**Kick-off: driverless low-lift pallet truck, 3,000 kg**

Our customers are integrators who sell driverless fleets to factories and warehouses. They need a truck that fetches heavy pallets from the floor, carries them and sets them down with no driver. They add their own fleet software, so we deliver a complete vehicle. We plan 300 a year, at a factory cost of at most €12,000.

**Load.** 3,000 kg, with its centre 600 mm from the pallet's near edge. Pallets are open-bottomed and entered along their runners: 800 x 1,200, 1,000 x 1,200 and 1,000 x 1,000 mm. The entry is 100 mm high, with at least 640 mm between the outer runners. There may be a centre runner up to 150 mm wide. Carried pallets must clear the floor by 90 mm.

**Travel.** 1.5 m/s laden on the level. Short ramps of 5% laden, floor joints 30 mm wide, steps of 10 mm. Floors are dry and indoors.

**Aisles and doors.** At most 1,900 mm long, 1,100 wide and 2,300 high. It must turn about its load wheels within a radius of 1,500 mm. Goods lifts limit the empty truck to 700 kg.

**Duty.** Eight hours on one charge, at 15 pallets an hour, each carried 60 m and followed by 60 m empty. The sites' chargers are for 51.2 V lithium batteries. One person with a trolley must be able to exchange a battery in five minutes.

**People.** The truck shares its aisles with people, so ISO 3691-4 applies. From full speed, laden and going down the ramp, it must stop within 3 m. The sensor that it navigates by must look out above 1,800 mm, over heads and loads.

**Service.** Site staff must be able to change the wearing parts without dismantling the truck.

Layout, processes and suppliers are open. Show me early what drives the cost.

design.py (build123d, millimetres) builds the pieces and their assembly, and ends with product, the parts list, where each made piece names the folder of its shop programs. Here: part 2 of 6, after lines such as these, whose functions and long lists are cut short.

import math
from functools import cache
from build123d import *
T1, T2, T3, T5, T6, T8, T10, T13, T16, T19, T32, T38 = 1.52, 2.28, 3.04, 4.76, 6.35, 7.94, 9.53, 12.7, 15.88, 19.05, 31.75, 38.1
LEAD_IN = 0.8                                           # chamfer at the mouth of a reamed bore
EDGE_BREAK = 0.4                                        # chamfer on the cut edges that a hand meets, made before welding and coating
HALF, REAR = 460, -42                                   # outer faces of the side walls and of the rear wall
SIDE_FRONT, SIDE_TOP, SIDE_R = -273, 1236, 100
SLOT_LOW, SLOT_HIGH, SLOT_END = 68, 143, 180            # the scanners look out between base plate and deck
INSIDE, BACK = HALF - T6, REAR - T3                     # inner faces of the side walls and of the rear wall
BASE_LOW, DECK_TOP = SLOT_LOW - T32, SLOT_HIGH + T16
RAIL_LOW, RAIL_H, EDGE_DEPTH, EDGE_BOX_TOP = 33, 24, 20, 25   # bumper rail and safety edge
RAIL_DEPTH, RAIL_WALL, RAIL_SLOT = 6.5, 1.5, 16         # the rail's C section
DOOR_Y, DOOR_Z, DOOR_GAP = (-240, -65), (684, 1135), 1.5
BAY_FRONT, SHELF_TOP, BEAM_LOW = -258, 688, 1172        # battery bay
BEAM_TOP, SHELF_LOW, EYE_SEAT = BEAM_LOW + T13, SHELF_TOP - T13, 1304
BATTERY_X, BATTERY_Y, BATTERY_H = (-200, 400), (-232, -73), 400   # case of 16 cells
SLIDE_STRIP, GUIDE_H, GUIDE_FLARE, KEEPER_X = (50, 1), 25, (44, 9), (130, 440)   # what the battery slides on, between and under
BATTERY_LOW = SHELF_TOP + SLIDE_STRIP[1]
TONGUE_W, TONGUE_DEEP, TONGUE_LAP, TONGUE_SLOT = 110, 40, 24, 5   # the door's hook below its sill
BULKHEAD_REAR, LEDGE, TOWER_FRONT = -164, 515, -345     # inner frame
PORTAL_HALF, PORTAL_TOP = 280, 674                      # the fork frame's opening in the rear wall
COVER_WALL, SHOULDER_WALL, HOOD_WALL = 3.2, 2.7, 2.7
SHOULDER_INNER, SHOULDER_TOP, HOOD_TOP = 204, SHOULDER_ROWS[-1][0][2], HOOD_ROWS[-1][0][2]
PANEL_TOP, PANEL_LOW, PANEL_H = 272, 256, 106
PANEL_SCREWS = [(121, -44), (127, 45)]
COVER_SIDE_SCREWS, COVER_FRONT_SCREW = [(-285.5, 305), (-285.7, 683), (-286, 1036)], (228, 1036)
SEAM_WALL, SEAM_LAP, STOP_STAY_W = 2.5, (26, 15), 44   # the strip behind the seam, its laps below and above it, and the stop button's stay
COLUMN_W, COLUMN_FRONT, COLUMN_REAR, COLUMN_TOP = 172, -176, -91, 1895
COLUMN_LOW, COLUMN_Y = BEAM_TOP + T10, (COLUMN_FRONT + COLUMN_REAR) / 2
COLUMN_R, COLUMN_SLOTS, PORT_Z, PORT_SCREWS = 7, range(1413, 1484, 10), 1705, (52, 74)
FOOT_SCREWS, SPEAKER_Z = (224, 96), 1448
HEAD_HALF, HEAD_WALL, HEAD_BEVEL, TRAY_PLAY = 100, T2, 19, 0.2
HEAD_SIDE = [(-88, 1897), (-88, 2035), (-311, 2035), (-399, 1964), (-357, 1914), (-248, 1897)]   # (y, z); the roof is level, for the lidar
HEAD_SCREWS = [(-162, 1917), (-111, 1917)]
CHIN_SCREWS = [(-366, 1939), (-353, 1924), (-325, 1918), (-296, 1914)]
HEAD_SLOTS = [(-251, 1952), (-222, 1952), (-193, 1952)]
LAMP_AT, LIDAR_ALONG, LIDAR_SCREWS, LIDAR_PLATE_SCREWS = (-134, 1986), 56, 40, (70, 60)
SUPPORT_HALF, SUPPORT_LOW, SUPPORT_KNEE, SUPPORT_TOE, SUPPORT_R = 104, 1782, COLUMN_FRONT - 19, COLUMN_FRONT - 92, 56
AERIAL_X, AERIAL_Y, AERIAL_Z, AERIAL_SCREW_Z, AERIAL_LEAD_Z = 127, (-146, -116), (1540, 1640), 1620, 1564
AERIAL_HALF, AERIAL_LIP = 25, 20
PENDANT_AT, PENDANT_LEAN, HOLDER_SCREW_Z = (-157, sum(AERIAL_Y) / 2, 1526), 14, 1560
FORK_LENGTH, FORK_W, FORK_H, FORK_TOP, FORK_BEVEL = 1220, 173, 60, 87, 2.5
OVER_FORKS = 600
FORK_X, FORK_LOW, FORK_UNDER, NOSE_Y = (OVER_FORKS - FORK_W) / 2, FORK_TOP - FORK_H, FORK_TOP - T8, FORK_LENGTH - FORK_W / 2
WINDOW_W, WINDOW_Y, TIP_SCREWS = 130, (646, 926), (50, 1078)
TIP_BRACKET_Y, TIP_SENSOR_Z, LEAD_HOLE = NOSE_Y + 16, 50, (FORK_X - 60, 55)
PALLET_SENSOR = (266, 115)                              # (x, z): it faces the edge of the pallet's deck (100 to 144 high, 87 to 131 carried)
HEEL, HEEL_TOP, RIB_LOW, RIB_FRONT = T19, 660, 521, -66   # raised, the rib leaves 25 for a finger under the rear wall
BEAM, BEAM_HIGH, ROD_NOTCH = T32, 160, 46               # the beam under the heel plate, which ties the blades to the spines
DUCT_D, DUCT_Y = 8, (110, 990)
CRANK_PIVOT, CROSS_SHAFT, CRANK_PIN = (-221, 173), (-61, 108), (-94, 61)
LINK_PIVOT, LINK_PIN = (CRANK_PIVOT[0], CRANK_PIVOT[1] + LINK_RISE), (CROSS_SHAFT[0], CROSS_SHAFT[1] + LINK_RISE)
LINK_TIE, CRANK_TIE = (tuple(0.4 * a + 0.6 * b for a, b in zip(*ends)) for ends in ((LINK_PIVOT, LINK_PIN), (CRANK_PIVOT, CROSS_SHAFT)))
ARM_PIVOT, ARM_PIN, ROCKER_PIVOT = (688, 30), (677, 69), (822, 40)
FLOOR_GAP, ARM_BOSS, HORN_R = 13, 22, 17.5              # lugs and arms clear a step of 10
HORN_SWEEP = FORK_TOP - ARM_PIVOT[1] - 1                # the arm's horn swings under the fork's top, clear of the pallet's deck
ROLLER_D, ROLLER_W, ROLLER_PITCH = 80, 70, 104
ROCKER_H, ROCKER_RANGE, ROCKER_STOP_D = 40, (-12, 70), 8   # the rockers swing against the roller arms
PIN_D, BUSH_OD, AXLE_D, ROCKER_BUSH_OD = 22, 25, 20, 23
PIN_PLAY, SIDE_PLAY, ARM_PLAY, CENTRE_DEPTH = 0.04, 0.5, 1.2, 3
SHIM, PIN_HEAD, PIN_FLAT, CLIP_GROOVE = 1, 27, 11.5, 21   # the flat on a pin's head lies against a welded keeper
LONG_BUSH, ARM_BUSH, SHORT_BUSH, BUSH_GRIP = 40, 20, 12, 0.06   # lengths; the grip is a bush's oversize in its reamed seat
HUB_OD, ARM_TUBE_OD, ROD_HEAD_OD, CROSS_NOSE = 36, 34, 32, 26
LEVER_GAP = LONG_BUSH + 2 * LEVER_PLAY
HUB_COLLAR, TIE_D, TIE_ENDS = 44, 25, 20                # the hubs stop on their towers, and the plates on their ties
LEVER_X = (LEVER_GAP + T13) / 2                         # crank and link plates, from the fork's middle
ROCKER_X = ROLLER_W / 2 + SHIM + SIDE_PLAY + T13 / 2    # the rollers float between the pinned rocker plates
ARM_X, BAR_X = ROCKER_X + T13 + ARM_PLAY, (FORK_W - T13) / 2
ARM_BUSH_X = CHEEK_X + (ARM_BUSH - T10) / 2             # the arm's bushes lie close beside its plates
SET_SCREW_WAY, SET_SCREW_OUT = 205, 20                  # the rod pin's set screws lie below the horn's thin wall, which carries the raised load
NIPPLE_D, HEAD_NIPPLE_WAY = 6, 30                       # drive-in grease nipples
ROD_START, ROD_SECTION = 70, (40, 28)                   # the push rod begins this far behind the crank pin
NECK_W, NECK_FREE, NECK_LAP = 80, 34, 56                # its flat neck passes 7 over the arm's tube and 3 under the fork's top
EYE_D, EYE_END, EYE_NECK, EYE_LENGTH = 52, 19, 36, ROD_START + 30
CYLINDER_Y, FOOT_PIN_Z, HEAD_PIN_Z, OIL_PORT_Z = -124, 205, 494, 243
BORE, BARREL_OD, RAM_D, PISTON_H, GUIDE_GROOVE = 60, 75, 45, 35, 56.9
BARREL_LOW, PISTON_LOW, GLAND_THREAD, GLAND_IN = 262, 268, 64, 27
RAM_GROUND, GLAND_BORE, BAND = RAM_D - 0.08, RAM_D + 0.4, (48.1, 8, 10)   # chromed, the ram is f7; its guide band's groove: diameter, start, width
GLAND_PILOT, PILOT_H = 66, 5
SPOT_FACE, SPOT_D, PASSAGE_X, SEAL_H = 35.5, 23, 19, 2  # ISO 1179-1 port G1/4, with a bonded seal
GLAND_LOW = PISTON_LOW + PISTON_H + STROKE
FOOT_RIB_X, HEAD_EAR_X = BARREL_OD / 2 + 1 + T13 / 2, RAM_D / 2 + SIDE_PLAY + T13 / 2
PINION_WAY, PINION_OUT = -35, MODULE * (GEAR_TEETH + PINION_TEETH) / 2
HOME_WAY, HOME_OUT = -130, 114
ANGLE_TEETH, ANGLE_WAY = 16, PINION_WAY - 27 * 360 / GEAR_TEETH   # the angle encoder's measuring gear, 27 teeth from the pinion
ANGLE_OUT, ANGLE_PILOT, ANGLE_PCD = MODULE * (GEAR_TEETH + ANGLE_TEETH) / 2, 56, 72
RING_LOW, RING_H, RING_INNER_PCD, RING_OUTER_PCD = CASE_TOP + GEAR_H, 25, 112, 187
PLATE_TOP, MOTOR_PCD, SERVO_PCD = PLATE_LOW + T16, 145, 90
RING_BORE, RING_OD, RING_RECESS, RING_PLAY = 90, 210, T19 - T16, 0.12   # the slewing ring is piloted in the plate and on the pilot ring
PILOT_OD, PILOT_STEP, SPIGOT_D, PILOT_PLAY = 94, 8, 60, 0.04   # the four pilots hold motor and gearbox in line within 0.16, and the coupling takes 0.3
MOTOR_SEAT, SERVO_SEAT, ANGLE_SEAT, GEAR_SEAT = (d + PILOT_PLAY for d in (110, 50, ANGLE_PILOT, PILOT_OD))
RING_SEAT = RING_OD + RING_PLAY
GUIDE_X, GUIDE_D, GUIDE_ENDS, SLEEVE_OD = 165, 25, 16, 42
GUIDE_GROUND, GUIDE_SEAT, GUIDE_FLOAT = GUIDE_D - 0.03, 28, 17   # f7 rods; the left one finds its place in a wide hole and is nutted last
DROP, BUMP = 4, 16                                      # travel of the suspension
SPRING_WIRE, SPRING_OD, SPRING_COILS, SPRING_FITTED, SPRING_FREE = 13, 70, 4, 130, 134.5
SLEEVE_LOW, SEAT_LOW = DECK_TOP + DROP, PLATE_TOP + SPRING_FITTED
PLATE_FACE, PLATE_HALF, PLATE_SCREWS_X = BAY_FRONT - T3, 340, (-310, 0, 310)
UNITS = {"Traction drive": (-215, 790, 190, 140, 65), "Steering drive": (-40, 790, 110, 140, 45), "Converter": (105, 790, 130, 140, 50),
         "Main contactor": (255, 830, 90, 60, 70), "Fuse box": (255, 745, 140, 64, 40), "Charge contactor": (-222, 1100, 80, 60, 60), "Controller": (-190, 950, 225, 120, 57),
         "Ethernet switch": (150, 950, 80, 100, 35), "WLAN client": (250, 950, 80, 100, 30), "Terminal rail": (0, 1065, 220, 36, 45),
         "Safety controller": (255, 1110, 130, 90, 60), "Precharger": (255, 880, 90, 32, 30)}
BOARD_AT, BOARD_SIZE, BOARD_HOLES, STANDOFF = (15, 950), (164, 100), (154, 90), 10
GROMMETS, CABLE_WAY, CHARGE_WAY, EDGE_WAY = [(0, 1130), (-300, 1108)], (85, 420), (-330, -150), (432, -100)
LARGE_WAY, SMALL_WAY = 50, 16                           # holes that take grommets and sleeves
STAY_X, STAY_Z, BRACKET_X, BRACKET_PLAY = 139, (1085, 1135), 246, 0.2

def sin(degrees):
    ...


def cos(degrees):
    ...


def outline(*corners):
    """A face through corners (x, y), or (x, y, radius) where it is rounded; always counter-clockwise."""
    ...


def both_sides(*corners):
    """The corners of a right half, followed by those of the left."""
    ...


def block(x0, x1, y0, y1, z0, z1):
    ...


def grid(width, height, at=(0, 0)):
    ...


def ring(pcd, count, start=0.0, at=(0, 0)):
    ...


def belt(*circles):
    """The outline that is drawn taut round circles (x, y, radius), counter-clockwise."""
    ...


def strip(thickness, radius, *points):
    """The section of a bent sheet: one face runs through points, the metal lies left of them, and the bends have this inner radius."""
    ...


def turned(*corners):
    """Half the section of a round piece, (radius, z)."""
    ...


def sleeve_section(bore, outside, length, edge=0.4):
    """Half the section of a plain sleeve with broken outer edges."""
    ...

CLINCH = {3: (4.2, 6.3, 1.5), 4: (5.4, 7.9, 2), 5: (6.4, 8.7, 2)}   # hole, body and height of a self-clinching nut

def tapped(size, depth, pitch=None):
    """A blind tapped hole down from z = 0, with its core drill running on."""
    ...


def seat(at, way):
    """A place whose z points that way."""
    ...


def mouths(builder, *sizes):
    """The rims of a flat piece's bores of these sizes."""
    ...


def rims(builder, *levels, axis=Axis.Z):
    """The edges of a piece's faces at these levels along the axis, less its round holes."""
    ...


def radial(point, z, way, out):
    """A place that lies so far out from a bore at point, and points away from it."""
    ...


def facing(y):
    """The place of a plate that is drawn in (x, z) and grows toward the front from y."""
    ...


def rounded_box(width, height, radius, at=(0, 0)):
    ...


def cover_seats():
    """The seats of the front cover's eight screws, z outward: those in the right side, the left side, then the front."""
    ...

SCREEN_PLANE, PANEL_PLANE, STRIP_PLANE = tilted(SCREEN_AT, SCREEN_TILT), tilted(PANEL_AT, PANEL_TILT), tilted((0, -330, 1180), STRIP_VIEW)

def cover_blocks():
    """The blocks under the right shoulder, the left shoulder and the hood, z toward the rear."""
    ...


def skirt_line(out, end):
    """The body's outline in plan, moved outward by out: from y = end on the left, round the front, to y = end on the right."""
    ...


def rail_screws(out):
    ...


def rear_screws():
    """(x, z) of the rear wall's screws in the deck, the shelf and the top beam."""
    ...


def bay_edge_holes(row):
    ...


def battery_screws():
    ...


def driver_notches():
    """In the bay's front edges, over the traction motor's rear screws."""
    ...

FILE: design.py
def make_shelf():
    middle = sum(DOOR_Y) / 2
    with BuildPart() as shelf:
        extrude(outline(*both_sides((INSIDE, BAY_FRONT), (INSIDE, BACK))), T13)
        extrude([*driver_notches(), rounded_box(2 * TONGUE_SLOT, TONGUE_W + 10, 2, (INSIDE, middle))], T13, mode=Mode.SUBTRACT)
        with Locations(*battery_screws()):
            Hole(8 / 2)
        with Locations(CHARGE_WAY):
            Hole(LARGE_WAY / 2)  # charging leads
        with Locations(*bay_edge_holes(1)):
            add(tapped(6, 15), mode=Mode.SUBTRACT)
    return shelf.part


def make_battery_guide():
    """Its mouth is flared wider than the door's opening."""
    (x0, x1), (run, out) = BATTERY_X, GUIDE_FLARE
    with BuildPart() as guide:
        extrude(strip(T6, 9, (x0, 0), (x1, 0), (x1 + run, out)), GUIDE_H / 2, both=True)
    return guide.part


def make_battery_stop():
    """The battery meets it where its screws line up."""
    with BuildPart() as stop:
        extrude(outline((BATTERY_Y[0] - 6, 0), (BATTERY_Y[1] + 6, 0), (BATTERY_Y[1] + 6, GUIDE_H, 3), (BATTERY_Y[0] - 6, GUIDE_H, 3)), T6)
    return stop.part


def make_battery_keeper():
    """Hangs from the top beam, so that a half-drawn battery cannot tip out."""
    (x0, x1), low = KEEPER_X, BATTERY_LOW + BATTERY_H + 3
    with BuildPart() as keeper:
        extrude(outline((x0, BEAM_LOW), (x0, low, 10), (x1 - 24, low, 10), (x1, low + 12, 4), (x1, BEAM_LOW)), T6)
    return keeper.part


def make_top_beam():
    with BuildPart() as beam:
        extrude(outline(*both_sides((INSIDE, BAY_FRONT), (INSIDE, BACK))), T13)
        with BuildSketch():
            add(driver_notches())
            with Locations((0, COLUMN_Y)):
                RectangleRounded(110, 56, 14)
        extrude(amount=T13, mode=Mode.SUBTRACT)
        with Locations(*grid(*FOOT_SCREWS, (0, COLUMN_Y))):
            Hole(10 / 2)
        with Locations(*bay_edge_holes(2)):
            add(tapped(6, 15), mode=Mode.SUBTRACT)
    return beam.part


def make_eye_post():
    height = EYE_SEAT - BEAM_TOP
    with BuildPart() as post:
        revolve(turned((0, 0), (17, 0), (17.5, 0.5), (17.5, height - 0.5), (17, height), (0, height)), Axis.Z)
        with Locations((0, 0, height)):
            add(tapped(16, 32), mode=Mode.SUBTRACT)  # for a DIN 580 eye bolt
    return post.part


def make_cover_tab():
    """Welded to a side wall's front edge; a screw of the front cover goes into it."""
    with BuildPart() as tab:
        extrude(outline((-9, -12, 3), (12.2, -12), (12.2, 12), (-9, 12, 3)), T6)
        Hole(5 / 2)
    return tab.part


def cover_tabs():
    depths = [COVER_WALL + T6 + 0.05 + SEAM_WALL * (k % 3 == 2) for k in range(6)]   # the top ones lie behind the seam strips
    return [Plane(p.origin - p.z_dir * depth, x_dir=p.x_dir * math.copysign(1, p.x_dir.Y), z_dir=p.z_dir).location for p, depth in zip(cover_seats(), depths)]


def make_rear_wall(broken=True):
    """Drawn in (x, z); its top is folded forward behind the column."""
    under_shoulder, under_hood, lip = SHOULDER_TOP - SHOULDER_WALL - 0.8, HOOD_TOP - HOOD_WALL - 0.8, COLUMN_W / 2 - 1
    half = ((PORTAL_HALF, PORTAL_TOP, 15), (PORTAL_HALF, SLOT_HIGH), (INSIDE - 0.5, SLOT_HIGH), (INSIDE - 0.5, SIDE_TOP + 2), (448, 1246), (344, under_shoulder), (SHOULDER_INNER - 2, under_shoulder),
            (SHOULDER_INNER - 2, 1324), (170, under_hood), (lip + 4, under_hood), (lip + 4, HOOD_TOP - 12, 1.9), (lip, HOOD_TOP - 12, 1.9), (lip, HOOD_TOP - 8))
    with BuildPart() as wall:
        extrude(outline(*both_sides(*half)), T3)
        extrude(Plane.YZ * strip(T3, T3, (HOOD_TOP - 8, 0), (HOOD_TOP, 0), (HOOD_TOP, REAR - COLUMN_REAR - 1)), lip, both=True)
        blocks = [(at.position.X, at.position.Z) for at in cover_blocks()]
        with Locations(*(spot for row in rear_screws() for spot in row)):
            Cylinder(7.5 / 2, 10, mode=Mode.SUBTRACT)
        with Locations(*blocks):
            Cylinder(4.5 / 2, 10, mode=Mode.SUBTRACT)
        if broken:
            portal = [edge for edge in rims(wall, 0, T3) if abs(edge.center().X) < PORTAL_HALF + 1 and edge.center().Y < PORTAL_TOP + 1]
            chamfer([*portal, *(edge for edge in rims(wall, 0) if abs(edge.center().X) > lip + 5 and edge not in portal)], EDGE_BREAK)
    return wall.part


def bumper_end():
    """The right end of the bumper: x outward, y up."""
    return Plane((HALF, REAR, RAIL_H / 2), x_dir=(1, 0, 0), z_dir=(0, -1, 0))


def rail_section():
    half, lip, wall = RAIL_H / 2, RAIL_SLOT / 2, RAIL_WALL
    upper = [(0, half), (RAIL_DEPTH, half), (RAIL_DEPTH, lip), (RAIL_DEPTH - wall, lip), (RAIL_DEPTH - wall, half - wall), (wall, half - wall)]
    return [*upper, *((x, -y) for x, y in upper[::-1])]


def make_bumper_rail():
    with BuildPart() as rail:
        sweep(bumper_end() * outline(*rail_section()), Pos(0, 0, RAIL_H / 2) * skirt_line(0, REAR))
        with Locations(*(Pos(0, 0, -RAIL_LOW) * at for at in rail_screws(RAIL_WALL))):
            Cylinder(5.5 / 2, 6, mode=Mode.SUBTRACT)
    return rail.part


def make_safety_edge():
    """A rubber sensing profile with end caps. Its two barbed feet snap behind the rail's lips, astride the rail's screws."""
    lip, behind = RAIL_SLOT / 2, RAIL_DEPTH - RAIL_WALL
    foot = [(RAIL_DEPTH, lip), (behind, lip), (behind, lip + 1.5), (RAIL_WALL + 0.5, lip - 0.5), (RAIL_WALL + 0.5, 5.5), (behind, 5.5)]
    with BuildPart() as edge:
        sweep(bumper_end() * outline((RAIL_DEPTH, -10), (EDGE_DEPTH - 1, -10, 9), (EDGE_DEPTH - 1, 10, 9), (RAIL_DEPTH, 10), *foot, *((x, -y) for x, y in foot[::-1])), Pos(0, 0, RAIL_H / 2) * skirt_line(0, REAR))
        cap = extrude(bumper_end() * outline((RAIL_DEPTH, -12), (EDGE_DEPTH, -12, 3), (EDGE_DEPTH, 12, 3), (RAIL_DEPTH, 12)), 18)
        box = extrude(bumper_end() * outline((0.2, 12.2), (RAIL_DEPTH, 12.2), (RAIL_DEPTH, 11), (RAIL_DEPTH + 3, 11), (RAIL_DEPTH + 3, EDGE_BOX_TOP, 2), (0.2, EDGE_BOX_TOP)), 18)  # the lead's housing, over the rail
        mirror([cap, box], Plane.YZ)
    return edge.part


# ---------------------------------------------------------------- Electrical plate and the covers' brackets
def unit_screws(name):
    """A unit's screws about its middle: four on a large one, two on a small one."""
    x, z, width, height, depth = UNITS[name]
    return grid(width - 14, height - 14) if height > 110 else [(-width / 2 + 7, 0), (width / 2 - 7, 0)]


def board_holes(at=(0, 0)):
    return [*grid(*BOARD_HOLES, at), *((at[0], at[1] + k * BOARD_HOLES[1] / 2) for k in (-1, 1))]


def plate_screws():
    return [(x, z) for x in PLATE_SCREWS_X for z in (SHELF_TOP - T13 / 2, BEAM_LOW + T13 / 2)]


def stay_screws():
    return both_sides(*((STAY_X + 22, z) for z in STAY_Z))


def bracket_screws():
    return both_sides(*((BRACKET_X + x, COVER_FRONT_SCREW[1]) for x in (20, 42)))


def make_electrical_plate():
    low, top = SHELF_LOW - 5, BEAM_TOP + 5
    with BuildPart() as plate:
        extrude(outline(*both_sides((PLATE_HALF, low, 6), (PLATE_HALF, top, 6))), T3)
        with Locations(*plate_screws()):
            Hole(7.5 / 2)
        with Locations(*((x + u, z + v) for name, (x, z, *_) in UNITS.items() for u, v in unit_screws(name)), *stay_screws(), *bracket_screws()):
            Hole(CLINCH[5][0] / 2)
        with Locations(*board_holes(BOARD_AT)):
            Hole(4.2 / 2)  # self-clinching standoffs
        with Locations(*GROMMETS):
            Hole(LARGE_WAY / 2)
    return plate.part


def make_console_stay_right():
    """Holds the hood behind the switch plate."""
    behind, reach = PANEL_PLANE.offset(-HOOD_WALL), 12
    low, top = (behind.from_local_coords((0, y, -reach)) for y in (-PANEL_H / 2, PANEL_H / 2))
    foot = (STAY_Z[0] - 12, STAY_Z[1] + 12)
    with BuildPart() as stay:
        extrude(Plane.YZ.offset(STAY_X) * outline((PLATE_FACE - reach, foot[0]), (PLATE_FACE - reach, foot[1]), (top.Y, top.Z), (low.Y, low.Z)), T3)
        extrude(Plane.XY.offset(foot[0]) * strip(T3, T3, (STAY_X + 34, PLATE_FACE), (STAY_X, PLATE_FACE), (STAY_X, PLATE_FACE - reach)), foot[1] - foot[0])
        extrude(behind * (Plane.XZ * strip(T3, T3, (STAY_X + T3, -reach), (STAY_X + T3, 0), (104, 0))), PANEL_H / 2, both=True)
        extrude(behind * outline((100, -PANEL_H / 2), (108, -PANEL_H / 2), (119, PANEL_H / 2), (100, PANEL_H / 2)), -T3, mode=Mode.SUBTRACT)  # clears the controls' nuts
        with Locations(*(behind * Pos(spot) for spot in PANEL_SCREWS)):
            Cylinder(CLINCH[4][0] / 2, 8, mode=Mode.SUBTRACT)
        with Locations(*(facing(PLATE_FACE) * Pos(spot) for spot in stay_screws()[:2])):
            Cylinder(5.5 / 2, 8, mode=Mode.SUBTRACT)
    return stay.part


def make_console_stay_left():
    return mirror(make_console_stay_right(), Plane.YZ)


def bracket_seat():
    """Where the cover's right front screw meets its bracket, in plan, and the way out."""
    screw = cover_seats()[6]
    way = Vector(screw.z_dir.X, screw.z_dir.Y).normalized()
    return Vector(screw.origin.X, screw.origin.Y) - way * (COVER_WALL + SEAM_WALL + BRACKET_PLAY), way


def make_cover_bracket():
    """Reaches from the electrical plate to a front screw of the cover; it is drawn about that screw's height."""
    spot, way = bracket_seat()
    along = Vector(-way.Y, way.X)
    corner, tip = spot + along * ((BRACKET_X + T3 - spot.X) / along.X), spot - along * 9
    with BuildPart() as bracket:
        extrude(strip(T3, T3, (tip.X, tip.Y), (corner.X, corner.Y), (corner.X, PLATE_FACE - T3), (BRACKET_X + 52, PLATE_FACE - T3)), 10, both=True)
        with Locations(seat(spot, way)):
            Cylinder(CLINCH[5][0] / 2, 8, mode=Mode.SUBTRACT)
        with Locations(*(facing(PLATE_FACE) * Pos(x, 0) for x, z in bracket_screws()[:2])):
            Cylinder(5.5 / 2, 8, mode=Mode.SUBTRACT)
    return bracket.part


def make_stop_board():
    with BuildPart() as board:
        with BuildSketch():
            Rectangle(*BOARD_SIZE)
            with Locations(*board_holes()):
                Circle(3.2 / 2, mode=Mode.SUBTRACT)
        extrude(amount=1.6)
    return board.part


# ---------------------------------------------------------------- Column and head
def channel(half, web, toe, radius=T3):
    """A U in plan, with its web's outer face at y = web and its toes at y = toe."""
    corners = [(-half, toe), (-half, web), (half, web), (half, toe)]
    return strip(T3, radius, *(corners if toe > web else corners[::-1]))


AERIAL_WAY = seat((COLUMN_W / 2 - T3, sum(AERIAL_Y) / 2, AERIAL_LEAD_Z), (1, 0, 0))
PENDANT_WAY = seat((T3 - COLUMN_W / 2, PENDANT_AT[1] + 19, PENDANT_AT[2] + 4), (-1, 0, 0))


def make_column(broken=True):
    with BuildPart() as column:
        extrude(Plane.XY.offset(COLUMN_LOW) * channel(COLUMN_W / 2, COLUMN_FRONT, COLUMN_REAR, COLUMN_R), COLUMN_TOP - COLUMN_LOW)
        with BuildSketch(Plane.XZ.offset(-COLUMN_FRONT)):
            with Locations(*((0, z) for z in COLUMN_SLOTS)):
                SlotOverall(74, 4)
            with Locations((0, PORT_Z)):
                Circle(30 / 2)  # port for the optional camera
            with Locations(*grid(*PORT_SCREWS, (0, PORT_Z))):
                Circle(5 / 2)
        extrude(amount=5, both=True, mode=Mode.SUBTRACT)
        with Locations(*(seat((s * COLUMN_W / 2, y, z), (s, 0, 0)) for s, z in ((1, AERIAL_SCREW_Z), (-1, HOLDER_SCREW_Z)) for y in AERIAL_Y)):
            Cylinder(CLINCH[4][0] / 2, 8, mode=Mode.SUBTRACT)
        with Locations(AERIAL_WAY, PENDANT_WAY):
            Cylinder(SMALL_WAY / 2, 8, mode=Mode.SUBTRACT)  # leads of the aerials and the pendant
        if broken:
            toes = rims(column, COLUMN_REAR, axis=Axis.Y).filter_by(Axis.Z)
            openings = [edge for wire in column.faces().sort_by(Axis.Y)[0].inner_wires() for edge in wire.edges()]
            chamfer([*toes, *openings], EDGE_BREAK)
    return column.part


def make_column_back():
    with BuildPart() as back:
        extrude(outline(*both_sides((COLUMN_W / 2 - T3, COLUMN_LOW), (COLUMN_W / 2 - T3, COLUMN_TOP))), T3)
        with Locations(*both_sides((35, SPEAKER_Z))):
            Hole(4.5 / 2)
    return back.part


def make_column_foot():
    with BuildPart() as foot:
        with BuildSketch():
            RectangleRounded(FOOT_SCREWS[0] + 32, FOOT_SCREWS[1] + 32, 10)
            RectangleRounded(120, 66, 6, mode=Mode.SUBTRACT)
        extrude(amount=T10)
        with Locations(*grid(*FOOT_SCREWS)):
            Hole(11 / 2)
    return foot.part


def make_head_support():
    """A channel on the column's face, whose flanges are cut into pierced gussets."""
    toe, knee = SUPPORT_TOE, SUPPORT_KNEE
    with BuildPart() as support:
        extrude(Plane.XY.offset(SUPPORT_LOW) * channel(SUPPORT_HALF, COLUMN_FRONT, toe), COLUMN_TOP - SUPPORT_LOW)
        with BuildSketch(Plane.YZ):
            add(outline((knee, SUPPORT_LOW - 1), (knee - 12, COLUMN_TOP - 5, SUPPORT_R), (toe - 1, COLUMN_TOP - 5), (toe - 1, SUPPORT_LOW - 1)))
            add(outline((-191, 1888, 1.5), (-226, 1888, 1.5), (-209, 1872, 1.5)))
            add(outline((-190, 1882, 1.5), (-204, 1868, 1.5), (-190, 1852, 1.5)))
        extrude(amount=SUPPORT_HALF + 1, both=True, mode=Mode.SUBTRACT)
    return support.part


def make_support_face():
    """The curved sheet between the gussets."""
    with BuildPart() as face:
        extrude(Plane.YZ * strip(T1, SUPPORT_R, (SUPPORT_TOE, COLUMN_TOP - 5), (SUPPORT_KNEE - 12, COLUMN_TOP - 5), (SUPPORT_KNEE, SUPPORT_LOW)), SUPPORT_HALF - T3, both=True)
    return face.part


def make_head_tray():
    half, front, rear = HEAD_HALF - HEAD_WALL - TRAY_PLAY, HEAD_SIDE[5][0] + 1, COLUMN_REAR - 0.5
    with BuildPart() as tray:
        extrude(Plane.XZ.offset(-rear) * strip(T3, T3, (-half, 1928), (-half, COLUMN_TOP), (half, COLUMN_TOP), (half, 1928)), rear - front)
        with Locations((0, COLUMN_Y, COLUMN_TOP)):
            Cylinder(LARGE_WAY / 2, 10, mode=Mode.SUBTRACT)
        with Locations(*(seat((0, y, z), (1, 0, 0)) for y, z in HEAD_SCREWS)):
            Cylinder(CLINCH[4][0] / 2, 2 * HEAD_HALF, mode=Mode.SUBTRACT)
    return tray.part


def head_corners(inset):
    """The head seen from the side, with its top and its sloping front moved inward."""
    corners = [Vector(p) for p in HEAD_SIDE]
    sides = [((b - a).normalized(), depth) for a, b, depth in zip(corners, corners[1:] + corners[:1], (0, inset, inset, 0, 0, 0))]
    return [p + (u * e - v * d) / v.cross(u).Z for p, (u, d), (v, e) in zip(corners, sides[-1:] + sides[:-1], sides)]


def lidar_plane():
    front, height = HEAD_SIDE[2]
    return Plane((0, front + LIDAR_ALONG, height), x_dir=(1, 0, 0), z_dir=(0, 0, 1))


def make_head_top(broken=True):
    """Back, roof and sloping front in one strip."""
    (y, low), (_, top) = HEAD_SIDE[:2]
    narrow, wide = HEAD_HALF - HEAD_BEVEL, HEAD_HALF - HEAD_WALL
    with BuildPart() as roof:
        extrude(Plane.YZ * strip(HEAD_WALL, HEAD_WALL, *HEAD_SIDE[:4]), narrow, both=True)
        extrude(Plane.XZ.offset(-y) * outline(*both_sides((wide, low), (wide, top - HEAD_BEVEL - 1.5), (narrow, top - 5.5))), HEAD_WALL)
        with BuildSketch(lidar_plane()):
            Circle(52 / 2)
            with Locations(*grid(*LIDAR_PLATE_SCREWS)):
                Circle(CLINCH[3][0] / 2)
            with Locations((24, 48), (44, 48)):
                Circle(5 / 2)
        extrude(amount=-HEAD_WALL - 0.5, mode=Mode.SUBTRACT)
        if broken:
            chamfer(rims(roof, low).filter_by(Axis.X), EDGE_BREAK)  # its side edges lie in the welds
    return roof.part


@cache
def make_head_side_right(broken=True):
    """Its two upper edges are folded in by 45 degrees to meet the roof."""
    t, setback = HEAD_WALL, 2 * HEAD_WALL * math.tan(math.pi / 8)
    corners, width = head_corners(HEAD_BEVEL + setback), HEAD_BEVEL / sin(45) - setback - t * sin(45)
    mitre = HEAD_BEVEL * math.tan(math.radians((corners[2] - corners[1]).get_angle(corners[3] - corners[2])) / 2) - 1
    with BuildPart() as side:
        extrude(Plane.YZ.offset(HEAD_HALF) * outline(*((p.X, p.Y) for p in corners)), -t)
        if broken:
            free = [edge for edge in rims(side, HEAD_HALF, axis=Axis.X) if edge.center().Z < (corners[2].Y + corners[3].Y) / 2 - 1]
            chamfer(free, EDGE_BREAK)
        for a, b, before, after in ((corners[1], corners[2], 0, mitre), (corners[2], corners[3], mitre, 0)):
            way, length = (b - a).normalized(), (b - a).length - 0.5 * bool(before or after)
            edge = Plane((HEAD_HALF, *tuple(a + way * 0.5 * bool(before))[:2]), x_dir=(0, way.X, way.Y), z_dir=(1, 0, 0))
            fold = Axis(edge.origin - edge.z_dir * 2 * t, edge.x_dir)
            revolve(edge * (Plane.XZ * outline((0, -t), (length, -t), (length, 0), (0, 0))), fold, 45)
            add(extrude(edge * outline((0, 0), (length, 0), (length + after, -width), (-before, -width)), -t, mode=Mode.PRIVATE).rotate(fold, 45))
        with BuildSketch(Plane.YZ.offset(HEAD_HALF)):
            with Locations(*HEAD_SLOTS):
                SlotOverall(52, 6, rotation=-48)
            with Locations(LAMP_AT):
                Circle(22.5 / 2)
            with Locations(*HEAD_SCREWS):
                Circle(4.5 / 2)
            with Locations(*CHIN_SCREWS):
                Circle(3.4 / 2)
        extrude(amount=-t, mode=Mode.SUBTRACT)
        if broken:
            chamfer([edge for wire in side.faces().sort_by(Axis.X)[-1].inner_wires() if len(wire.edges()) > 1 for edge in wire.edges()], EDGE_BREAK)
    return side.part


def make_head_side_left(broken=True):
    return mirror(make_head_side_right(broken), Plane.YZ)


def make_head_chin():
    """Closes the nose and the underside ahead of the tray; its side lips take the screws."""
    t, half, (nose, knee, end) = T3, HEAD_HALF - HEAD_WALL - 0.1, (Vector(p) for p in HEAD_SIDE[3:])
    down, back = (knee - nose).normalized(), (end - knee).normalized()
    under = Plane((0, knee.X, knee.Y), x_dir=(1, 0, 0), z_dir=(0, back.X, back.Y))
    front = Plane((0, nose.X, nose.Y), x_dir=(1, 0, 0), z_dir=(0, -down.Y, down.X))
    length = (end - knee).length - 4
    spot = lambda along, up: tuple(knee + back * along + Vector(-back.Y, back.X) * up)[:2]
    with BuildPart() as chin:
        extrude(Plane.YZ * strip(t, t, *(tuple(p)[:2] for p in (nose + down * 30, knee, knee + back * 8))), half - 2 * t, both=True)
        extrude(front * outline(*both_sides((HEAD_HALF - HEAD_BEVEL - 1.5, HEAD_WALL + 0.5), (half - 2 * t, HEAD_BEVEL), (half - 2 * t, 30))), t)
        extrude(under.offset(8) * strip(t, t, (half, -9), (half, 0), (-half, 0), (-half, -9)), length - 8)
        for x in (half - t, -half):
            extrude(Plane.YZ.offset(x) * outline(spot(length, 9), spot(length, 16), spot(-8, 32) + (4,), spot(-21, 28) + (3,), spot(-2, 6.5), spot(8, 6.5), spot(8, 9)), t)
        with Locations(*(seat((0, y, z), (1, 0, 0)) for y, z in CHIN_SCREWS)):
            Cylinder(3 / 2, 2 * HEAD_HALF, mode=Mode.SUBTRACT)
    return chin.part


def make_lidar_plate():
    """Its front edge is folded up as a guard."""
    width, depth = LIDAR_PLATE_SCREWS[0] + 14, LIDAR_PLATE_SCREWS[1] + 16
    with BuildPart() as plate:
        with BuildSketch():
            RectangleRounded(width, depth, 6)
        extrude(amount=T3)
        extrude(Plane.YZ * strip(T3, T3, (-depth / 2 - 2.5 * T3, 16), (-depth / 2 - 2.5 * T3, 0), (-depth / 2, 0)), 26, both=True)
        Hole(16 / 2)
        with Locations(*ring(LIDAR_SCREWS, 3, 90)):
            Hole(4.5 / 2)
        with Locations(*grid(*LIDAR_PLATE_SCREWS)):
            Hole(3.4 / 2)
    return plate.part


def make_aerial_bracket():
    wall, reach, (low, top) = COLUMN_W / 2, AERIAL_X + 11, AERIAL_Z
    with BuildPart() as bracket:
        extrude(Plane.XZ.offset(-sum(AERIAL_Y) / 2) * strip(T3, T3, (reach, top), (wall, top), (wall, low), (reach, low)), AERIAL_HALF, both=True)
        front, start = sum(AERIAL_Y) / 2 - AERIAL_HALF, wall + 3 * T3
        extrude(Plane.YZ.offset(start) * strip(T3, T3, (front - 2.5 * T3, low + AERIAL_LIP), (front - 2.5 * T3, low), (front, low)), reach - start)  # a lip guards the aerials' feet
        with Locations(*((AERIAL_X, y, low) for y in AERIAL_Y)):
            Cylinder(6 / 2, 8, mode=Mode.SUBTRACT)
        with Locations(*((AERIAL_X, y, top) for y in AERIAL_Y)):
            Cylinder(10 / 2, 8, mode=Mode.SUBTRACT)
        with Locations(*(seat((wall, y, AERIAL_SCREW_Z), (1, 0, 0)) for y in AERIAL_Y)):
            Cylinder(4.5 / 2, 8, mode=Mode.SUBTRACT)
        with Locations(AERIAL_WAY):
            Cylinder(20 / 2, 16, mode=Mode.SUBTRACT)  # clears the grommet
    return bracket.part


def make_pendant_holder():
    """A hook on whose tongue the pendant's handle stands."""
    (x, y, z), wall = PENDANT_AT, -COLUMN_W / 2
    with BuildPart() as holder:
        extrude(Plane.XZ.offset(-y) * strip(T6, 9, (x - T6 / 2, z + 40), (x - T6 / 2, z - T6), (wall, z - T6), (wall, z + 16)), 9, both=True)
        extrude(Plane.YZ.offset(wall) * outline((y - 24, z + 16, 4), (y + 24, z + 16, 4), (y + 24, HOLDER_SCREW_Z + 14, 4), (y - 24, HOLDER_SCREW_Z + 14, 4)), -T6)
        chamfer([edge for edge in holder.edges().filter_by(Axis.X) if edge.center().X < x + 1 and edge.center().Z > z + 39], 4)  # leads the pendant on
        with Locations(*(seat((wall, spot, HOLDER_SCREW_Z), (1, 0, 0)) for spot in AERIAL_Y)):
            Cylinder(4.5 / 2, 16, mode=Mode.SUBTRACT)
    return holder.part


def make_holder_gusset():
    (x, y, z), wall = PENDANT_AT, -COLUMN_W / 2 - T6
    with BuildPart() as gusset:
        extrude(outline((x + 22, z), (wall - T6, z), (wall, z + T6), (wall, HOLDER_SCREW_Z + 14), (wall - 16, HOLDER_SCREW_Z + 14)), T3)
    return gusset.part


# ---------------------------------------------------------------- Fork frame
def make_fork_top(bevel=FORK_BEVEL, broken=True):
    with BuildPart() as top:
        with BuildSketch():
            Rectangle(FORK_W, NOSE_Y, align=(Align.CENTER, Align.MIN))
            with Locations((0, NOSE_Y)):
                Circle(FORK_W / 2)
            with Locations((0, sum(WINDOW_Y) / 2)):
                RectangleRounded(WINDOW_W, WINDOW_Y[1] - WINDOW_Y[0], 10, mode=Mode.SUBTRACT)
        extrude(amount=T8)
        if bevel:
            chamfer([edge for edge in top.faces().sort_by(Axis.Z)[-1].outer_wire().edges() if edge.center().Y > 1], bevel)
        if broken:
            chamfer([edge for face in top.faces().filter_by(Axis.Z) for wire in face.inner_wires() for edge in wire.edges()], EDGE_BREAK)
        with Locations(*both_sides((TIP_SCREWS[0] / 2, TIP_SCREWS[1], T8))):
            CounterSinkHole(6.6 / 2, 13.6 / 2, counter_sink_angle=90)
    return top.part


def make_fork_bar(broken=True):
    """A blade's side, with the lug that carries the roller arm."""
    y = ARM_PIVOT[0]
    with BuildPart() as bar:
        extrude(outline((0, FORK_LOW), (y - 130, FORK_LOW, 80), (y - 70, FLOOR_GAP, 80), (y + 36, FLOOR_GAP, 40), (y + 66, FORK_LOW, 20), (NOSE_Y - 20, FORK_LOW), (NOSE_Y - 20, FORK_UNDER), (0, FORK_UNDER)), T13)
        with Locations(ARM_PIVOT):
            Hole(BUSH_OD / 2)
        chamfer(mouths(bar, BUSH_OD), LEAD_IN)
        if broken:
            chamfer(rims(bar, 0, T13), EDGE_BREAK)
    return bar.part


def make_fork_cheek():
    """Doubles a lug on its inner side, and brings the bush close to the arm."""
    y, top = ARM_PIVOT[0], FORK_UNDER - DUCT_D - 3
    with BuildPart() as cheek:
        extrude(outline((y - 56, FLOOR_GAP, 6), (y + 28, FLOOR_GAP, 10), (y + 52, FORK_LOW + 3, 10), (y + 52, top, 6), (y - 56, top, 6)), T10)
        with Locations(ARM_PIVOT):
            Hole(BUSH_OD / 2)
    return cheek.part


def make_fork_nose():
    with BuildPart() as nose:
        with BuildSketch():
            for radius, mode in ((FORK_W / 2, Mode.ADD), (FORK_W / 2 - T5, Mode.SUBTRACT)):
                with Locations((0, -20)):
                    SlotCenterToCenter(40, 2 * radius, rotation=90, mode=mode)
            split(bisect_by=Plane.XZ.offset(20), keep=Keep.BOTTOM)
        extrude(amount=FORK_UNDER - FORK_LOW)
        with Locations(seat((0, FORK_W / 2, TIP_SENSOR_Z - FORK_LOW), (0, 1, 0))):
            Cylinder(16 / 2, 20, mode=Mode.SUBTRACT)  # the tip sensor looks out here
    return nose.part


def make_tip_bracket():
    start, end = TIP_SCREWS[1] - 12, TIP_BRACKET_Y
    with BuildPart() as bracket:
        extrude(Plane.YZ * strip(T6, 9, (end, FORK_LOW + 5), (end, FORK_UNDER), (start, FORK_UNDER)), TIP_SCREWS[0] / 2 + 12, both=True)
        with Locations(*both_sides((TIP_SCREWS[0] / 2, TIP_SCREWS[1], FORK_UNDER))):
            Cylinder(6 / 2, 16, mode=Mode.SUBTRACT)
        with Locations(seat((0, end, TIP_SENSOR_Z), (0, 1, 0))):
            Cylinder(12 / 2, 16, mode=Mode.SUBTRACT)
    return bracket.part

def make_cable_duct():
    """Keeps a tip sensor's lead away from the push rod and the roller arm."""
    with BuildPart() as duct:
        Cylinder(DUCT_D / 2, DUCT_Y[1] - DUCT_Y[0], align=(Align.CENTER, Align.CENTER, Align.MIN))
        Hole(DUCT_D / 2 - 1)
    return duct.part


def make_heel_plate(broken=True):
    with BuildPart() as plate:
        extrude(outline(*both_sides((OVER_FORKS / 2, BEAM_HIGH), (OVER_FORKS / 2, HEEL_TOP, 30))), HEEL)
        if broken:
            chamfer([edge for edge in rims(plate, 0, HEEL) if edge.center().Y > BEAM_HIGH + 1], EDGE_BREAK)
    return plate.part


def make_heel_beam(broken=True):
    """Blades, spines and heel plate are welded to it through their whole thickness; the spines' feet bear 100 MPa at the rated load."""
    near, far, top = FORK_X - ROD_NOTCH / 2, FORK_X + ROD_NOTCH / 2, FORK_UNDER + 3
    with BuildPart() as beam:
        extrude(outline(*both_sides((near, FORK_LOW, 1), (near, top, 8), (far, top, 8), (far, FORK_LOW, 1), (OVER_FORKS / 2, FORK_LOW, 1), (OVER_FORKS / 2, BEAM_HIGH))), BEAM)
        with Locations(PALLET_SENSOR):
            Hole(12 / 2)
        with Locations(*both_sides(LEAD_HOLE)):
            Hole(SMALL_WAY / 2)  # leads of the tip sensors
        if broken:
            chamfer(rims(beam, 0, BEAM), EDGE_BREAK)
    return beam.part


def make_spine():
    """Stands behind a fork's middle, in line with its push rod, and carries the cross shaft and the upper link."""
    front, low = CROSS_SHAFT[0] - CROSS_NOSE, CROSS_SHAFT[1] - CROSS_NOSE
    with BuildPart() as spine:
        extrude(outline((-BEAM, low), (-BEAM, BEAM_HIGH + 4, 6), (-HEEL, BEAM_HIGH + 24), (-HEEL, RIB_LOW), (front, RIB_LOW, 20), (front, low, CROSS_NOSE)), T38)
        with Locations(CROSS_SHAFT, LINK_PIN):
            Hole(BUSH_OD / 2)
        chamfer(mouths(spine, BUSH_OD), LEAD_IN)
        with Locations(radial(CROSS_SHAFT, T38 / 2, 180, CROSS_NOSE)):
            Hole(NIPPLE_D / 2, CROSS_NOSE)
    return spine.part


def make_heel_rib():
    with BuildPart() as rib:
        extrude(outline(*both_sides((FORK_X + 20, -HEEL), (FORK_X + 20, RIB_FRONT, 6))), T10)
    return rib.part


def make_ram_ear():
    y, z = CYLINDER_Y, HEAD_PIN_Z
    with BuildPart() as ear:
        extrude(outline((-HEEL, z - 190), (-HEEL, RIB_LOW), (y - 24, RIB_LOW, 6), (y - 24, z - 24, 6), (y + 44, z - 24, 10)), T13)
        with Locations((y, z)):
            Hole(PIN_D / 2)
        chamfer(mouths(ear, PIN_D), LEAD_IN)
    return ear.part


# ---------------------------------------------------------------- Lift linkage
LEVER_GRIP, FOOT_GRIP, HEAD_GRIP = 2 * LEVER_X + T13, 2 * FOOT_RIB_X + T13, 2 * HEAD_EAR_X + T13
CROSS_GRIP = 2 * FORK_X + LEVER_GRIP + 2 * SIDE_PLAY


def make_crank_plate():
    with BuildPart() as plate:
        extrude(belt((*CRANK_PIVOT, 26), (*CRANK_PIN, EYE_END), (*CROSS_SHAFT, CROSS_NOSE)), T13)
        with Locations(CRANK_PIVOT, CRANK_PIN, CROSS_SHAFT):
            Hole(PIN_D / 2)
        chamfer(mouths(plate, PIN_D), LEAD_IN)
        with Locations(CRANK_TIE):
            Hole((TIE_ENDS + 0.4) / 2)
    return plate.part


def make_crank_tube():
    """Makes both forks rise alike."""
    with BuildPart() as tube:
        Cylinder(50 / 2, 2 * FORK_X - LEVER_GRIP)
        Hole(40 / 2)
    return tube.part


def make_cross_shaft():
    """With a groove for a DIN 471 circlip at each end."""
    r, groove, end = (PIN_D - PIN_PLAY) / 2, CROSS_GRIP / 2, CROSS_GRIP / 2 + 5
    half = [(r, groove), (CLIP_GROOVE / 2, groove), (CLIP_GROOVE / 2, groove + 1.3), (r, groove + 1.3), (r, end - 1), (r - 1, end), (0, end)]
    with BuildPart() as shaft:
        revolve(turned(*half, *((x, -z) for x, z in half[::-1])), Axis.Z)
    return shaft.part


def make_link():
    with BuildPart() as link:
        extrude(belt((*LINK_PIVOT, 20), (*LINK_PIN, 20)), T13)
        with Locations(LINK_PIVOT, LINK_PIN):
            Hole(PIN_D / 2)
        chamfer(mouths(link, PIN_D), LEAD_IN)
        with Locations(LINK_TIE):
            Hole((TIE_ENDS + 0.4) / 2)
    return link.part


def make_link_tie():
    """Welded through the two plates of a link or a crank; its shoulders set their gap."""
    r, end = TIE_ENDS / 2, LEVER_GRIP / 2 + 3
    half = [(TIE_D / 2, LEVER_GAP / 2), (r, LEVER_GAP / 2), (r, end - 1), (r - 1, end), (0, end)]
    with BuildPart() as tie:
        revolve(turned(*half, *((x, -z) for x, z in half[::-1])), Axis.Z)
    return tie.part


def centre_hole(end, inward):
    """The last corners of a section that is turned on a tailstock centre."""
    return (CENTRE_DEPTH * math.tan(math.pi / 6), end), (0, end + inward * CENTRE_DEPTH)


def headed_pin(grip):
    """A pin from its head at z = 0 down through grip, with a groove for a DIN 471 circlip."""
    r, head, root, groove, end = (PIN_D - PIN_PLAY) / 2, PIN_HEAD / 2, CLIP_GROOVE / 2, -grip - SIDE_PLAY, -grip - 5
    with BuildPart() as pin:
        revolve(turned((0, 4), (head - 0.5, 4), (head, 3.5), (head, 0), (r, 0), (r, groove), (root, groove), (root, groove - 1.3), (r, groove - 1.3), (r, end + 1), (r - 1, end), *centre_hole(end, 1)), Axis.Z)
        add(block(PIN_FLAT, 15, -15, 15, 0, 4), mode=Mode.SUBTRACT)
    return pin.part


def make_pin_keeper():
    with BuildPart() as keeper:
        extrude(rounded_box(8, 16, 1, (PIN_FLAT + 0.3 + 4, 0)), T3)
    return keeper.part


def make_lever_pin():
    return headed_pin(LEVER_GRIP)


def make_foot_pin():
    return headed_pin(FOOT_GRIP)


def make_head_pin():
    return headed_pin(HEAD_GRIP)


def pinned_shaft(d, length, holes=()):
    """A flush pin about its middle, cross-drilled for spring pins."""
    r, half = d / 2, length / 2
    with BuildPart() as shaft:
        revolve(turned((0, -half), (r - 0.8, -half), (r, 0.8 - half), (r, half - 0.8), (r - 0.8, half), (0, half)), Axis.Z)
        for z in holes:
            with Locations(seat((0, 0, z), (0, 1, 0))):
                Hole(5 / 2)
    return shaft.part


PIVOT_LENGTH, ARM_INSIDE = FORK_W - 3, 2 * ARM_X - T13


def make_arm_pivot():
    """Grease goes from a nipple in each end to the middle of the bush there."""
    with BuildPart() as pivot:
        add(pinned_shaft(PIN_D - PIN_PLAY, PIVOT_LENGTH, [0]))
        with Locations(*(seat((0, 0, s * PIVOT_LENGTH / 2), (0, 0, s)) for s in (1, -1))):
            Hole(NIPPLE_D / 2, 15)
        with Locations(*(seat((0, 0, s * ARM_BUSH_X), (0, 1, 0)) for s in (1, -1))):
            Hole(3 / 2)
    return pivot.part


def make_rod_pin():
    return pinned_shaft(PIN_D - PIN_PLAY, 2 * ARM_X + T13)


def make_rocker_pin():
    return pinned_shaft(AXLE_D - PIN_PLAY, 2 * ARM_X + T13, [ARM_X])


def make_roller_axle():
    return pinned_shaft(AXLE_D - 0.01, 2 * ROCKER_X + T13, [-ROCKER_X, ROCKER_X])  # 6204 bearings slide on


def rod_eye_blank():
    """About its eye, with the M20 x 1.5 shank along z."""
    r, flat, face = EYE_D / 2, 9, 16
    return Solid.revolve(turned((0, -EYE_END), (face, -EYE_END), (r, -flat), (r, flat), (face, EYE_END), (8.8, EYE_END), (8.8, EYE_NECK), (10, EYE_NECK), (10, EYE_LENGTH - 1.2), (8.8, EYE_LENGTH),
                                *centre_hole(EYE_LENGTH, -1)), 360, Axis.Z)


def make_rod_eye():
    with BuildPart() as eye:
        add(rod_eye_blank())
        Box(LONG_BUSH, 2 * EYE_D, 3 * EYE_LENGTH, mode=Mode.INTERSECT)
        with Locations(seat((0, 0, 0), (1, 0, 0))):
            Hole(BUSH_OD / 2)
        with Locations(seat((0, 0, -EYE_END), (0, 0, -1))):
            Hole(NIPPLE_D / 2, EYE_END)
    return eye.part


NECK_END = ARM_PIN[0] - ROD_HEAD_OD / 2
ROD_LENGTH = NECK_END - NECK_FREE - CRANK_PIN[0] - ROD_START


def make_push_rod():
    with BuildPart() as rod:
        Box(ROD_SECTION[1], ROD_SECTION[0], ROD_LENGTH, align=(Align.CENTER, Align.CENTER, Align.MAX))
        add(tapped(20, 40, 1.5), mode=Mode.SUBTRACT)  # half a turn of the rod eye sets the fork's tip by 2.6
    return rod.part


def make_rod_neck():
    """Straddles the push rod's end, flush with its top, and spreads its thrust along the head."""
    slot, tip = ROD_SECTION[0] / 2 + 0.2, -NECK_FREE - NECK_LAP
    with BuildPart() as neck:
        extrude(outline(*both_sides((slot, -NECK_FREE), (slot, tip), (slot + 8, tip, 3), (NECK_W / 2, -NECK_FREE, 20), (NECK_W / 2, 0))), T13)
        with Locations(*both_sides((slot, -NECK_FREE))):
            Hole(2)  # relieves the slot's corners
    return neck.part


def make_rod_head():
    """The push rod's cross head, with a bush in each end and grease between them."""
    length = ARM_INSIDE - 2 * ARM_PLAY
    with BuildPart() as head:
        with Locations((0, 0, -length / 2)):
            add(Solid.revolve(sleeve_section(BUSH_OD, ROD_HEAD_OD, length), 360, Axis.Z))
        chamfer(mouths(head, BUSH_OD), LEAD_IN)
        with Locations(radial((0, 0), 0, HEAD_NIPPLE_WAY, ROD_HEAD_OD / 2)):
            Hole(NIPPLE_D / 2, ROD_HEAD_OD / 2)
    return head.part


ROCKER_STOP = ring((ROCKER_H + ROCKER_STOP_D) / cos((ROCKER_RANGE[1] - ROCKER_RANGE[0]) / 2), 1, 90 + sum(ROCKER_RANGE) / 2, ROCKER_PIVOT)[0]


def make_arm_plate():
    with BuildPart() as plate:
        extrude(belt((ARM_PIVOT[0] - 2, FLOOR_GAP + ARM_BOSS, ARM_BOSS), (*ROCKER_PIVOT, 19), (*ROCKER_STOP, 11), (*ARM_PIN, HORN_R)), T13)
        with BuildSketch():  # trims the horn
            with Locations(ARM_PIVOT):
                Circle(HORN_SWEEP)
                Rectangle(FORK_LENGTH, 2 * HORN_SWEEP, align=(Align.MIN, Align.CENTER))
        extrude(amount=T13, mode=Mode.INTERSECT)
        with Locations(ROCKER_STOP):
            Hole(ROCKER_STOP_D / 2)
        with Locations(ARM_PIVOT, ARM_PIN):
            Hole(PIN_D / 2)
        with Locations(ROCKER_PIVOT):
            Hole(AXLE_D / 2)
        chamfer(mouths(plate, PIN_D, AXLE_D), LEAD_IN)
        with Locations(seat((*ROCKER_PIVOT, T13 / 2), (0, 1, 0))):
            Hole(5 / 2)
        with Locations(radial(ARM_PIN, T13 / 2, SET_SCREW_WAY, SET_SCREW_OUT)):
            Hole(6 / 2, SET_SCREW_OUT)  # the rod pin's set screw
    return plate.part


def make_arm_tube():
    """Butt-welded between the arm plates, with its ends bevelled; it bends with the pivot, at 100 MPa under the rated load."""
    with BuildPart() as tube:
        with Locations((0, 0, -ARM_INSIDE / 2)):
            add(Solid.revolve(sleeve_section(PIN_D, ARM_TUBE_OD, ARM_INSIDE, 3), 360, Axis.Z))
        with Locations(seat((0, 0, 0), (0, 1, 0))):
            Hole(5 / 2)
    return tube.part


def make_rocker_plate():
    with BuildPart() as plate:
        with BuildSketch():
            SlotCenterToCenter(ROLLER_PITCH, ROCKER_H)
        extrude(amount=T13)
        Hole(ROCKER_BUSH_OD / 2)
        with Locations(*both_sides((ROLLER_PITCH / 2, 0))):
            Hole(AXLE_D / 2)
        chamfer(mouths(plate, ROCKER_BUSH_OD, AXLE_D), LEAD_IN)
        with Locations(*(seat((x, 0, T13 / 2), (0, 1, 0)) for x in (-ROLLER_PITCH / 2, ROLLER_PITCH / 2))):
            Hole(5 / 2)
    return plate.part


# ---------------------------------------------------------------- Lift cylinder: single-acting, 12 MPa at the rated load with friction
BREATHER = seat((-BARREL_OD / 2, 0, GLAND_LOW - 4), (-1, 0, 0))


def make_cylinder_base():
    r, low = BARREL_OD / 2, FOOT_PIN_Z - 22
    with BuildPart() as base:
        revolve(turned((0, low), (r - 1, low), (r, low + 1), (r, BARREL_LOW - 2), (r - 2, BARREL_LOW), (BORE / 2 - 0.05, BARREL_LOW), (BORE / 2 - 0.05, PISTON_LOW - 2), (15, PISTON_LOW - 2), (15, PISTON_LOW), (0, PISTON_LOW)), Axis.Z)
        with Locations(seat((0, 0, FOOT_PIN_Z), (1, 0, 0))):
            Hole(PIN_D / 2)
        with Locations(seat((SPOT_FACE, 0, OIL_PORT_Z), (1, 0, 0))):
            Cylinder(SPOT_D / 2, 5, align=(Align.CENTER, Align.CENTER, Align.MIN), mode=Mode.SUBTRACT)
            add(tapped(13.16, 13, 1.337), mode=Mode.SUBTRACT)  # G1/4
        with Locations((PASSAGE_X, 0, OIL_PORT_Z)):
            Cylinder(6 / 2, 30, align=(Align.CENTER, Align.CENTER, Align.MIN), mode=Mode.SUBTRACT)
    return base.part


def make_barrel():
    r, pilot, top = BARREL_OD / 2, (GLAND_PILOT + PILOT_PLAY) / 2, GLAND_LOW + GLAND_IN
    with BuildPart() as barrel:
        revolve(turned((BORE / 2, BARREL_LOW), (r - 2, BARREL_LOW), (r, BARREL_LOW + 2), (r, top - 0.5), (r - 0.5, top), (pilot + 0.5, top), (pilot, top - 0.5), (pilot, top - PILOT_H - 1),
                       (GLAND_THREAD / 2, top - PILOT_H - 1), (GLAND_THREAD / 2, GLAND_LOW - 5), (31.2, GLAND_LOW - 5), (BORE / 2, GLAND_LOW - 10)), Axis.Z)
        with Locations(BREATHER):
            Cylinder(5 / 2, 16, mode=Mode.SUBTRACT)  # the room above the piston breathes here
    return barrel.part


def make_gland():
    """Centred in the barrel by its pilot; the ram runs in a guide band and never touches the iron."""
    r, bore, flange, top = GLAND_THREAD / 2, GLAND_BORE / 2, GLAND_LOW + GLAND_IN, GLAND_LOW + GLAND_IN + 15
    step, groove, low, high = flange - PILOT_H, BAND[0] / 2, GLAND_LOW + BAND[1], GLAND_LOW + BAND[1] + BAND[2]
    with BuildPart() as gland:
        revolve(turned((bore + 0.5, GLAND_LOW), (r - 1.2, GLAND_LOW), (r, GLAND_LOW + 1.2), (r, step - 4), (r - 1.2, step - 4), (r - 1.2, step), (GLAND_PILOT / 2, step), (GLAND_PILOT / 2, flange), (BARREL_OD / 2, flange),
                       (BARREL_OD / 2, top - 0.5), (BARREL_OD / 2 - 0.5, top), (53 / 2, top), (53 / 2, top - 7), (bore, top - 7), (bore, high), (groove, high), (groove, low), (bore, low), (bore, GLAND_LOW + 0.5)), Axis.Z)
        with Locations(*both_sides((32, 0, top))):
            Hole(5 / 2, 6)  # for a pin spanner
    return gland.part


def make_ram():
    r, p, low, top = RAM_GROUND / 2, (BORE - 0.4) / 2, PISTON_LOW, HEAD_PIN_Z + 22
    with BuildPart() as ram:
        revolve(turned((0, low), (p - 0.5, low), (p, low + 0.5), (p, low + 5), (25, low + 5), (25, low + 14), (p, low + 14), (p, low + 20), (GUIDE_GROOVE / 2, low + 20), (GUIDE_GROOVE / 2, low + 30), (p, low + 30),
                       (p, low + PISTON_H - 0.5), (p - 0.5, low + PISTON_H), (r, low + PISTON_H), (r, top - 3), (r - 1, top), *centre_hole(top, -1)), Axis.Z)
        with Locations(seat((0, 0, HEAD_PIN_Z), (1, 0, 0))):
            Hole(PIN_D / 2)
    return ram.part


# ---------------------------------------------------------------- Suspension and steering
PINION_AT = (PINION_OUT * cos(PINION_WAY), PINION_OUT * sin(PINION_WAY))
ANGLE_AT = (ANGLE_OUT * cos(ANGLE_WAY), ANGLE_OUT * sin(ANGLE_WAY))
HOME_AT = (HOME_OUT * cos(HOME_WAY), HOME_OUT * sin(HOME_WAY))


def make_drive_plate(recess=True):
    with BuildPart() as plate:
        extrude(outline(*both_sides((140, -146, 20), (199, -90, 20), (199, 34, 16), (90, 116, 20))), T19)
        Hole(MOTOR_SEAT / 2)
        if recess:
            Cylinder(RING_SEAT / 2, RING_RECESS, align=(Align.CENTER, Align.CENTER, Align.MIN), mode=Mode.SUBTRACT)
        with Locations(*both_sides((GUIDE_X, 0))):
            Hole((SLEEVE_OD + 0.4) / 2)
        with Locations(PINION_AT):
            Hole(SERVO_SEAT / 2)
        with Locations(*ring(RING_OUTER_PCD, 8, 22.5)):
            Hole(9 / 2)
        with Locations(*ring(MOTOR_PCD, 4, 45)):
            Hole(8 / 2)
        with Locations(*ring(SERVO_PCD, 4, PINION_WAY + 45, PINION_AT)):
            Hole(6 / 2)
        with Locations(HOME_AT):
            Hole(12 / 2)
        with Locations(ANGLE_AT):
            Hole(ANGLE_SEAT / 2)
        with Locations(*ring(ANGLE_PCD, 3, ANGLE_WAY, ANGLE_AT)):
            Hole(5 / 2)
    return plate.part


SLEEVE_LENGTH, BUSH_SEAT = SEAT_LOW - BUMP - SLEEVE_LOW, 21   # the bushes lie sunk, so that the sleeve's ends meet the stops


def make_guide_sleeve():
    """Its bush seats are bored after welding, square to the motor's seat."""
    with BuildPart() as sleeve:
        revolve(sleeve_section(26, SLEEVE_OD, SLEEVE_LENGTH, 0.5), Axis.Z)
        with Locations(Pos(0, 0, SLEEVE_LENGTH), seat((0, 0, 0), (0, 0, -1))):
            Hole(GUIDE_SEAT / 2, BUSH_SEAT)
        chamfer([edge for edge in mouths(sleeve, GUIDE_SEAT) if not 1 < edge.arc_center.Z < SLEEVE_LENGTH - 1], 0.4)
    return sleeve.part


def make_guide_rod():
    """Nutted under the deck, with the preload nut's M20 near its top and a hole for a tommy bar."""
    r, end, low, step, tip, top = GUIDE_GROUND / 2, (GUIDE_ENDS - PIN_PLAY) / 2, SLOT_HIGH - 23, SEAT_LOW - 7, LEDGE - 6, LEDGE + T10 + 20
    with BuildPart() as rod:
        revolve(turned((0, low), (end - 1.5, low), (end, low + 1.5), (end, DECK_TOP), (r - 0.5, DECK_TOP), (r, DECK_TOP + 1.5), (r, step - 1.5), (r - 0.6, step), (8.2, step), (8.2, step + 4), (10, step + 4),
                       (10, tip - 2), (end, tip), (end, top - 1), (end - 1, top), *centre_hole(top, -1)), Axis.Z)
        with Locations(seat((0, 0, top - 11), (0, 1, 0))):
            Hole(6 / 2)
    return rod.part


def make_drive_spring():
    with BuildPart() as spring:
        Cylinder(SPRING_OD / 2, SPRING_FITTED, align=(Align.CENTER, Align.CENTER, Align.MIN))
        Hole(SPRING_OD / 2 - SPRING_WIRE)
    return spring.part
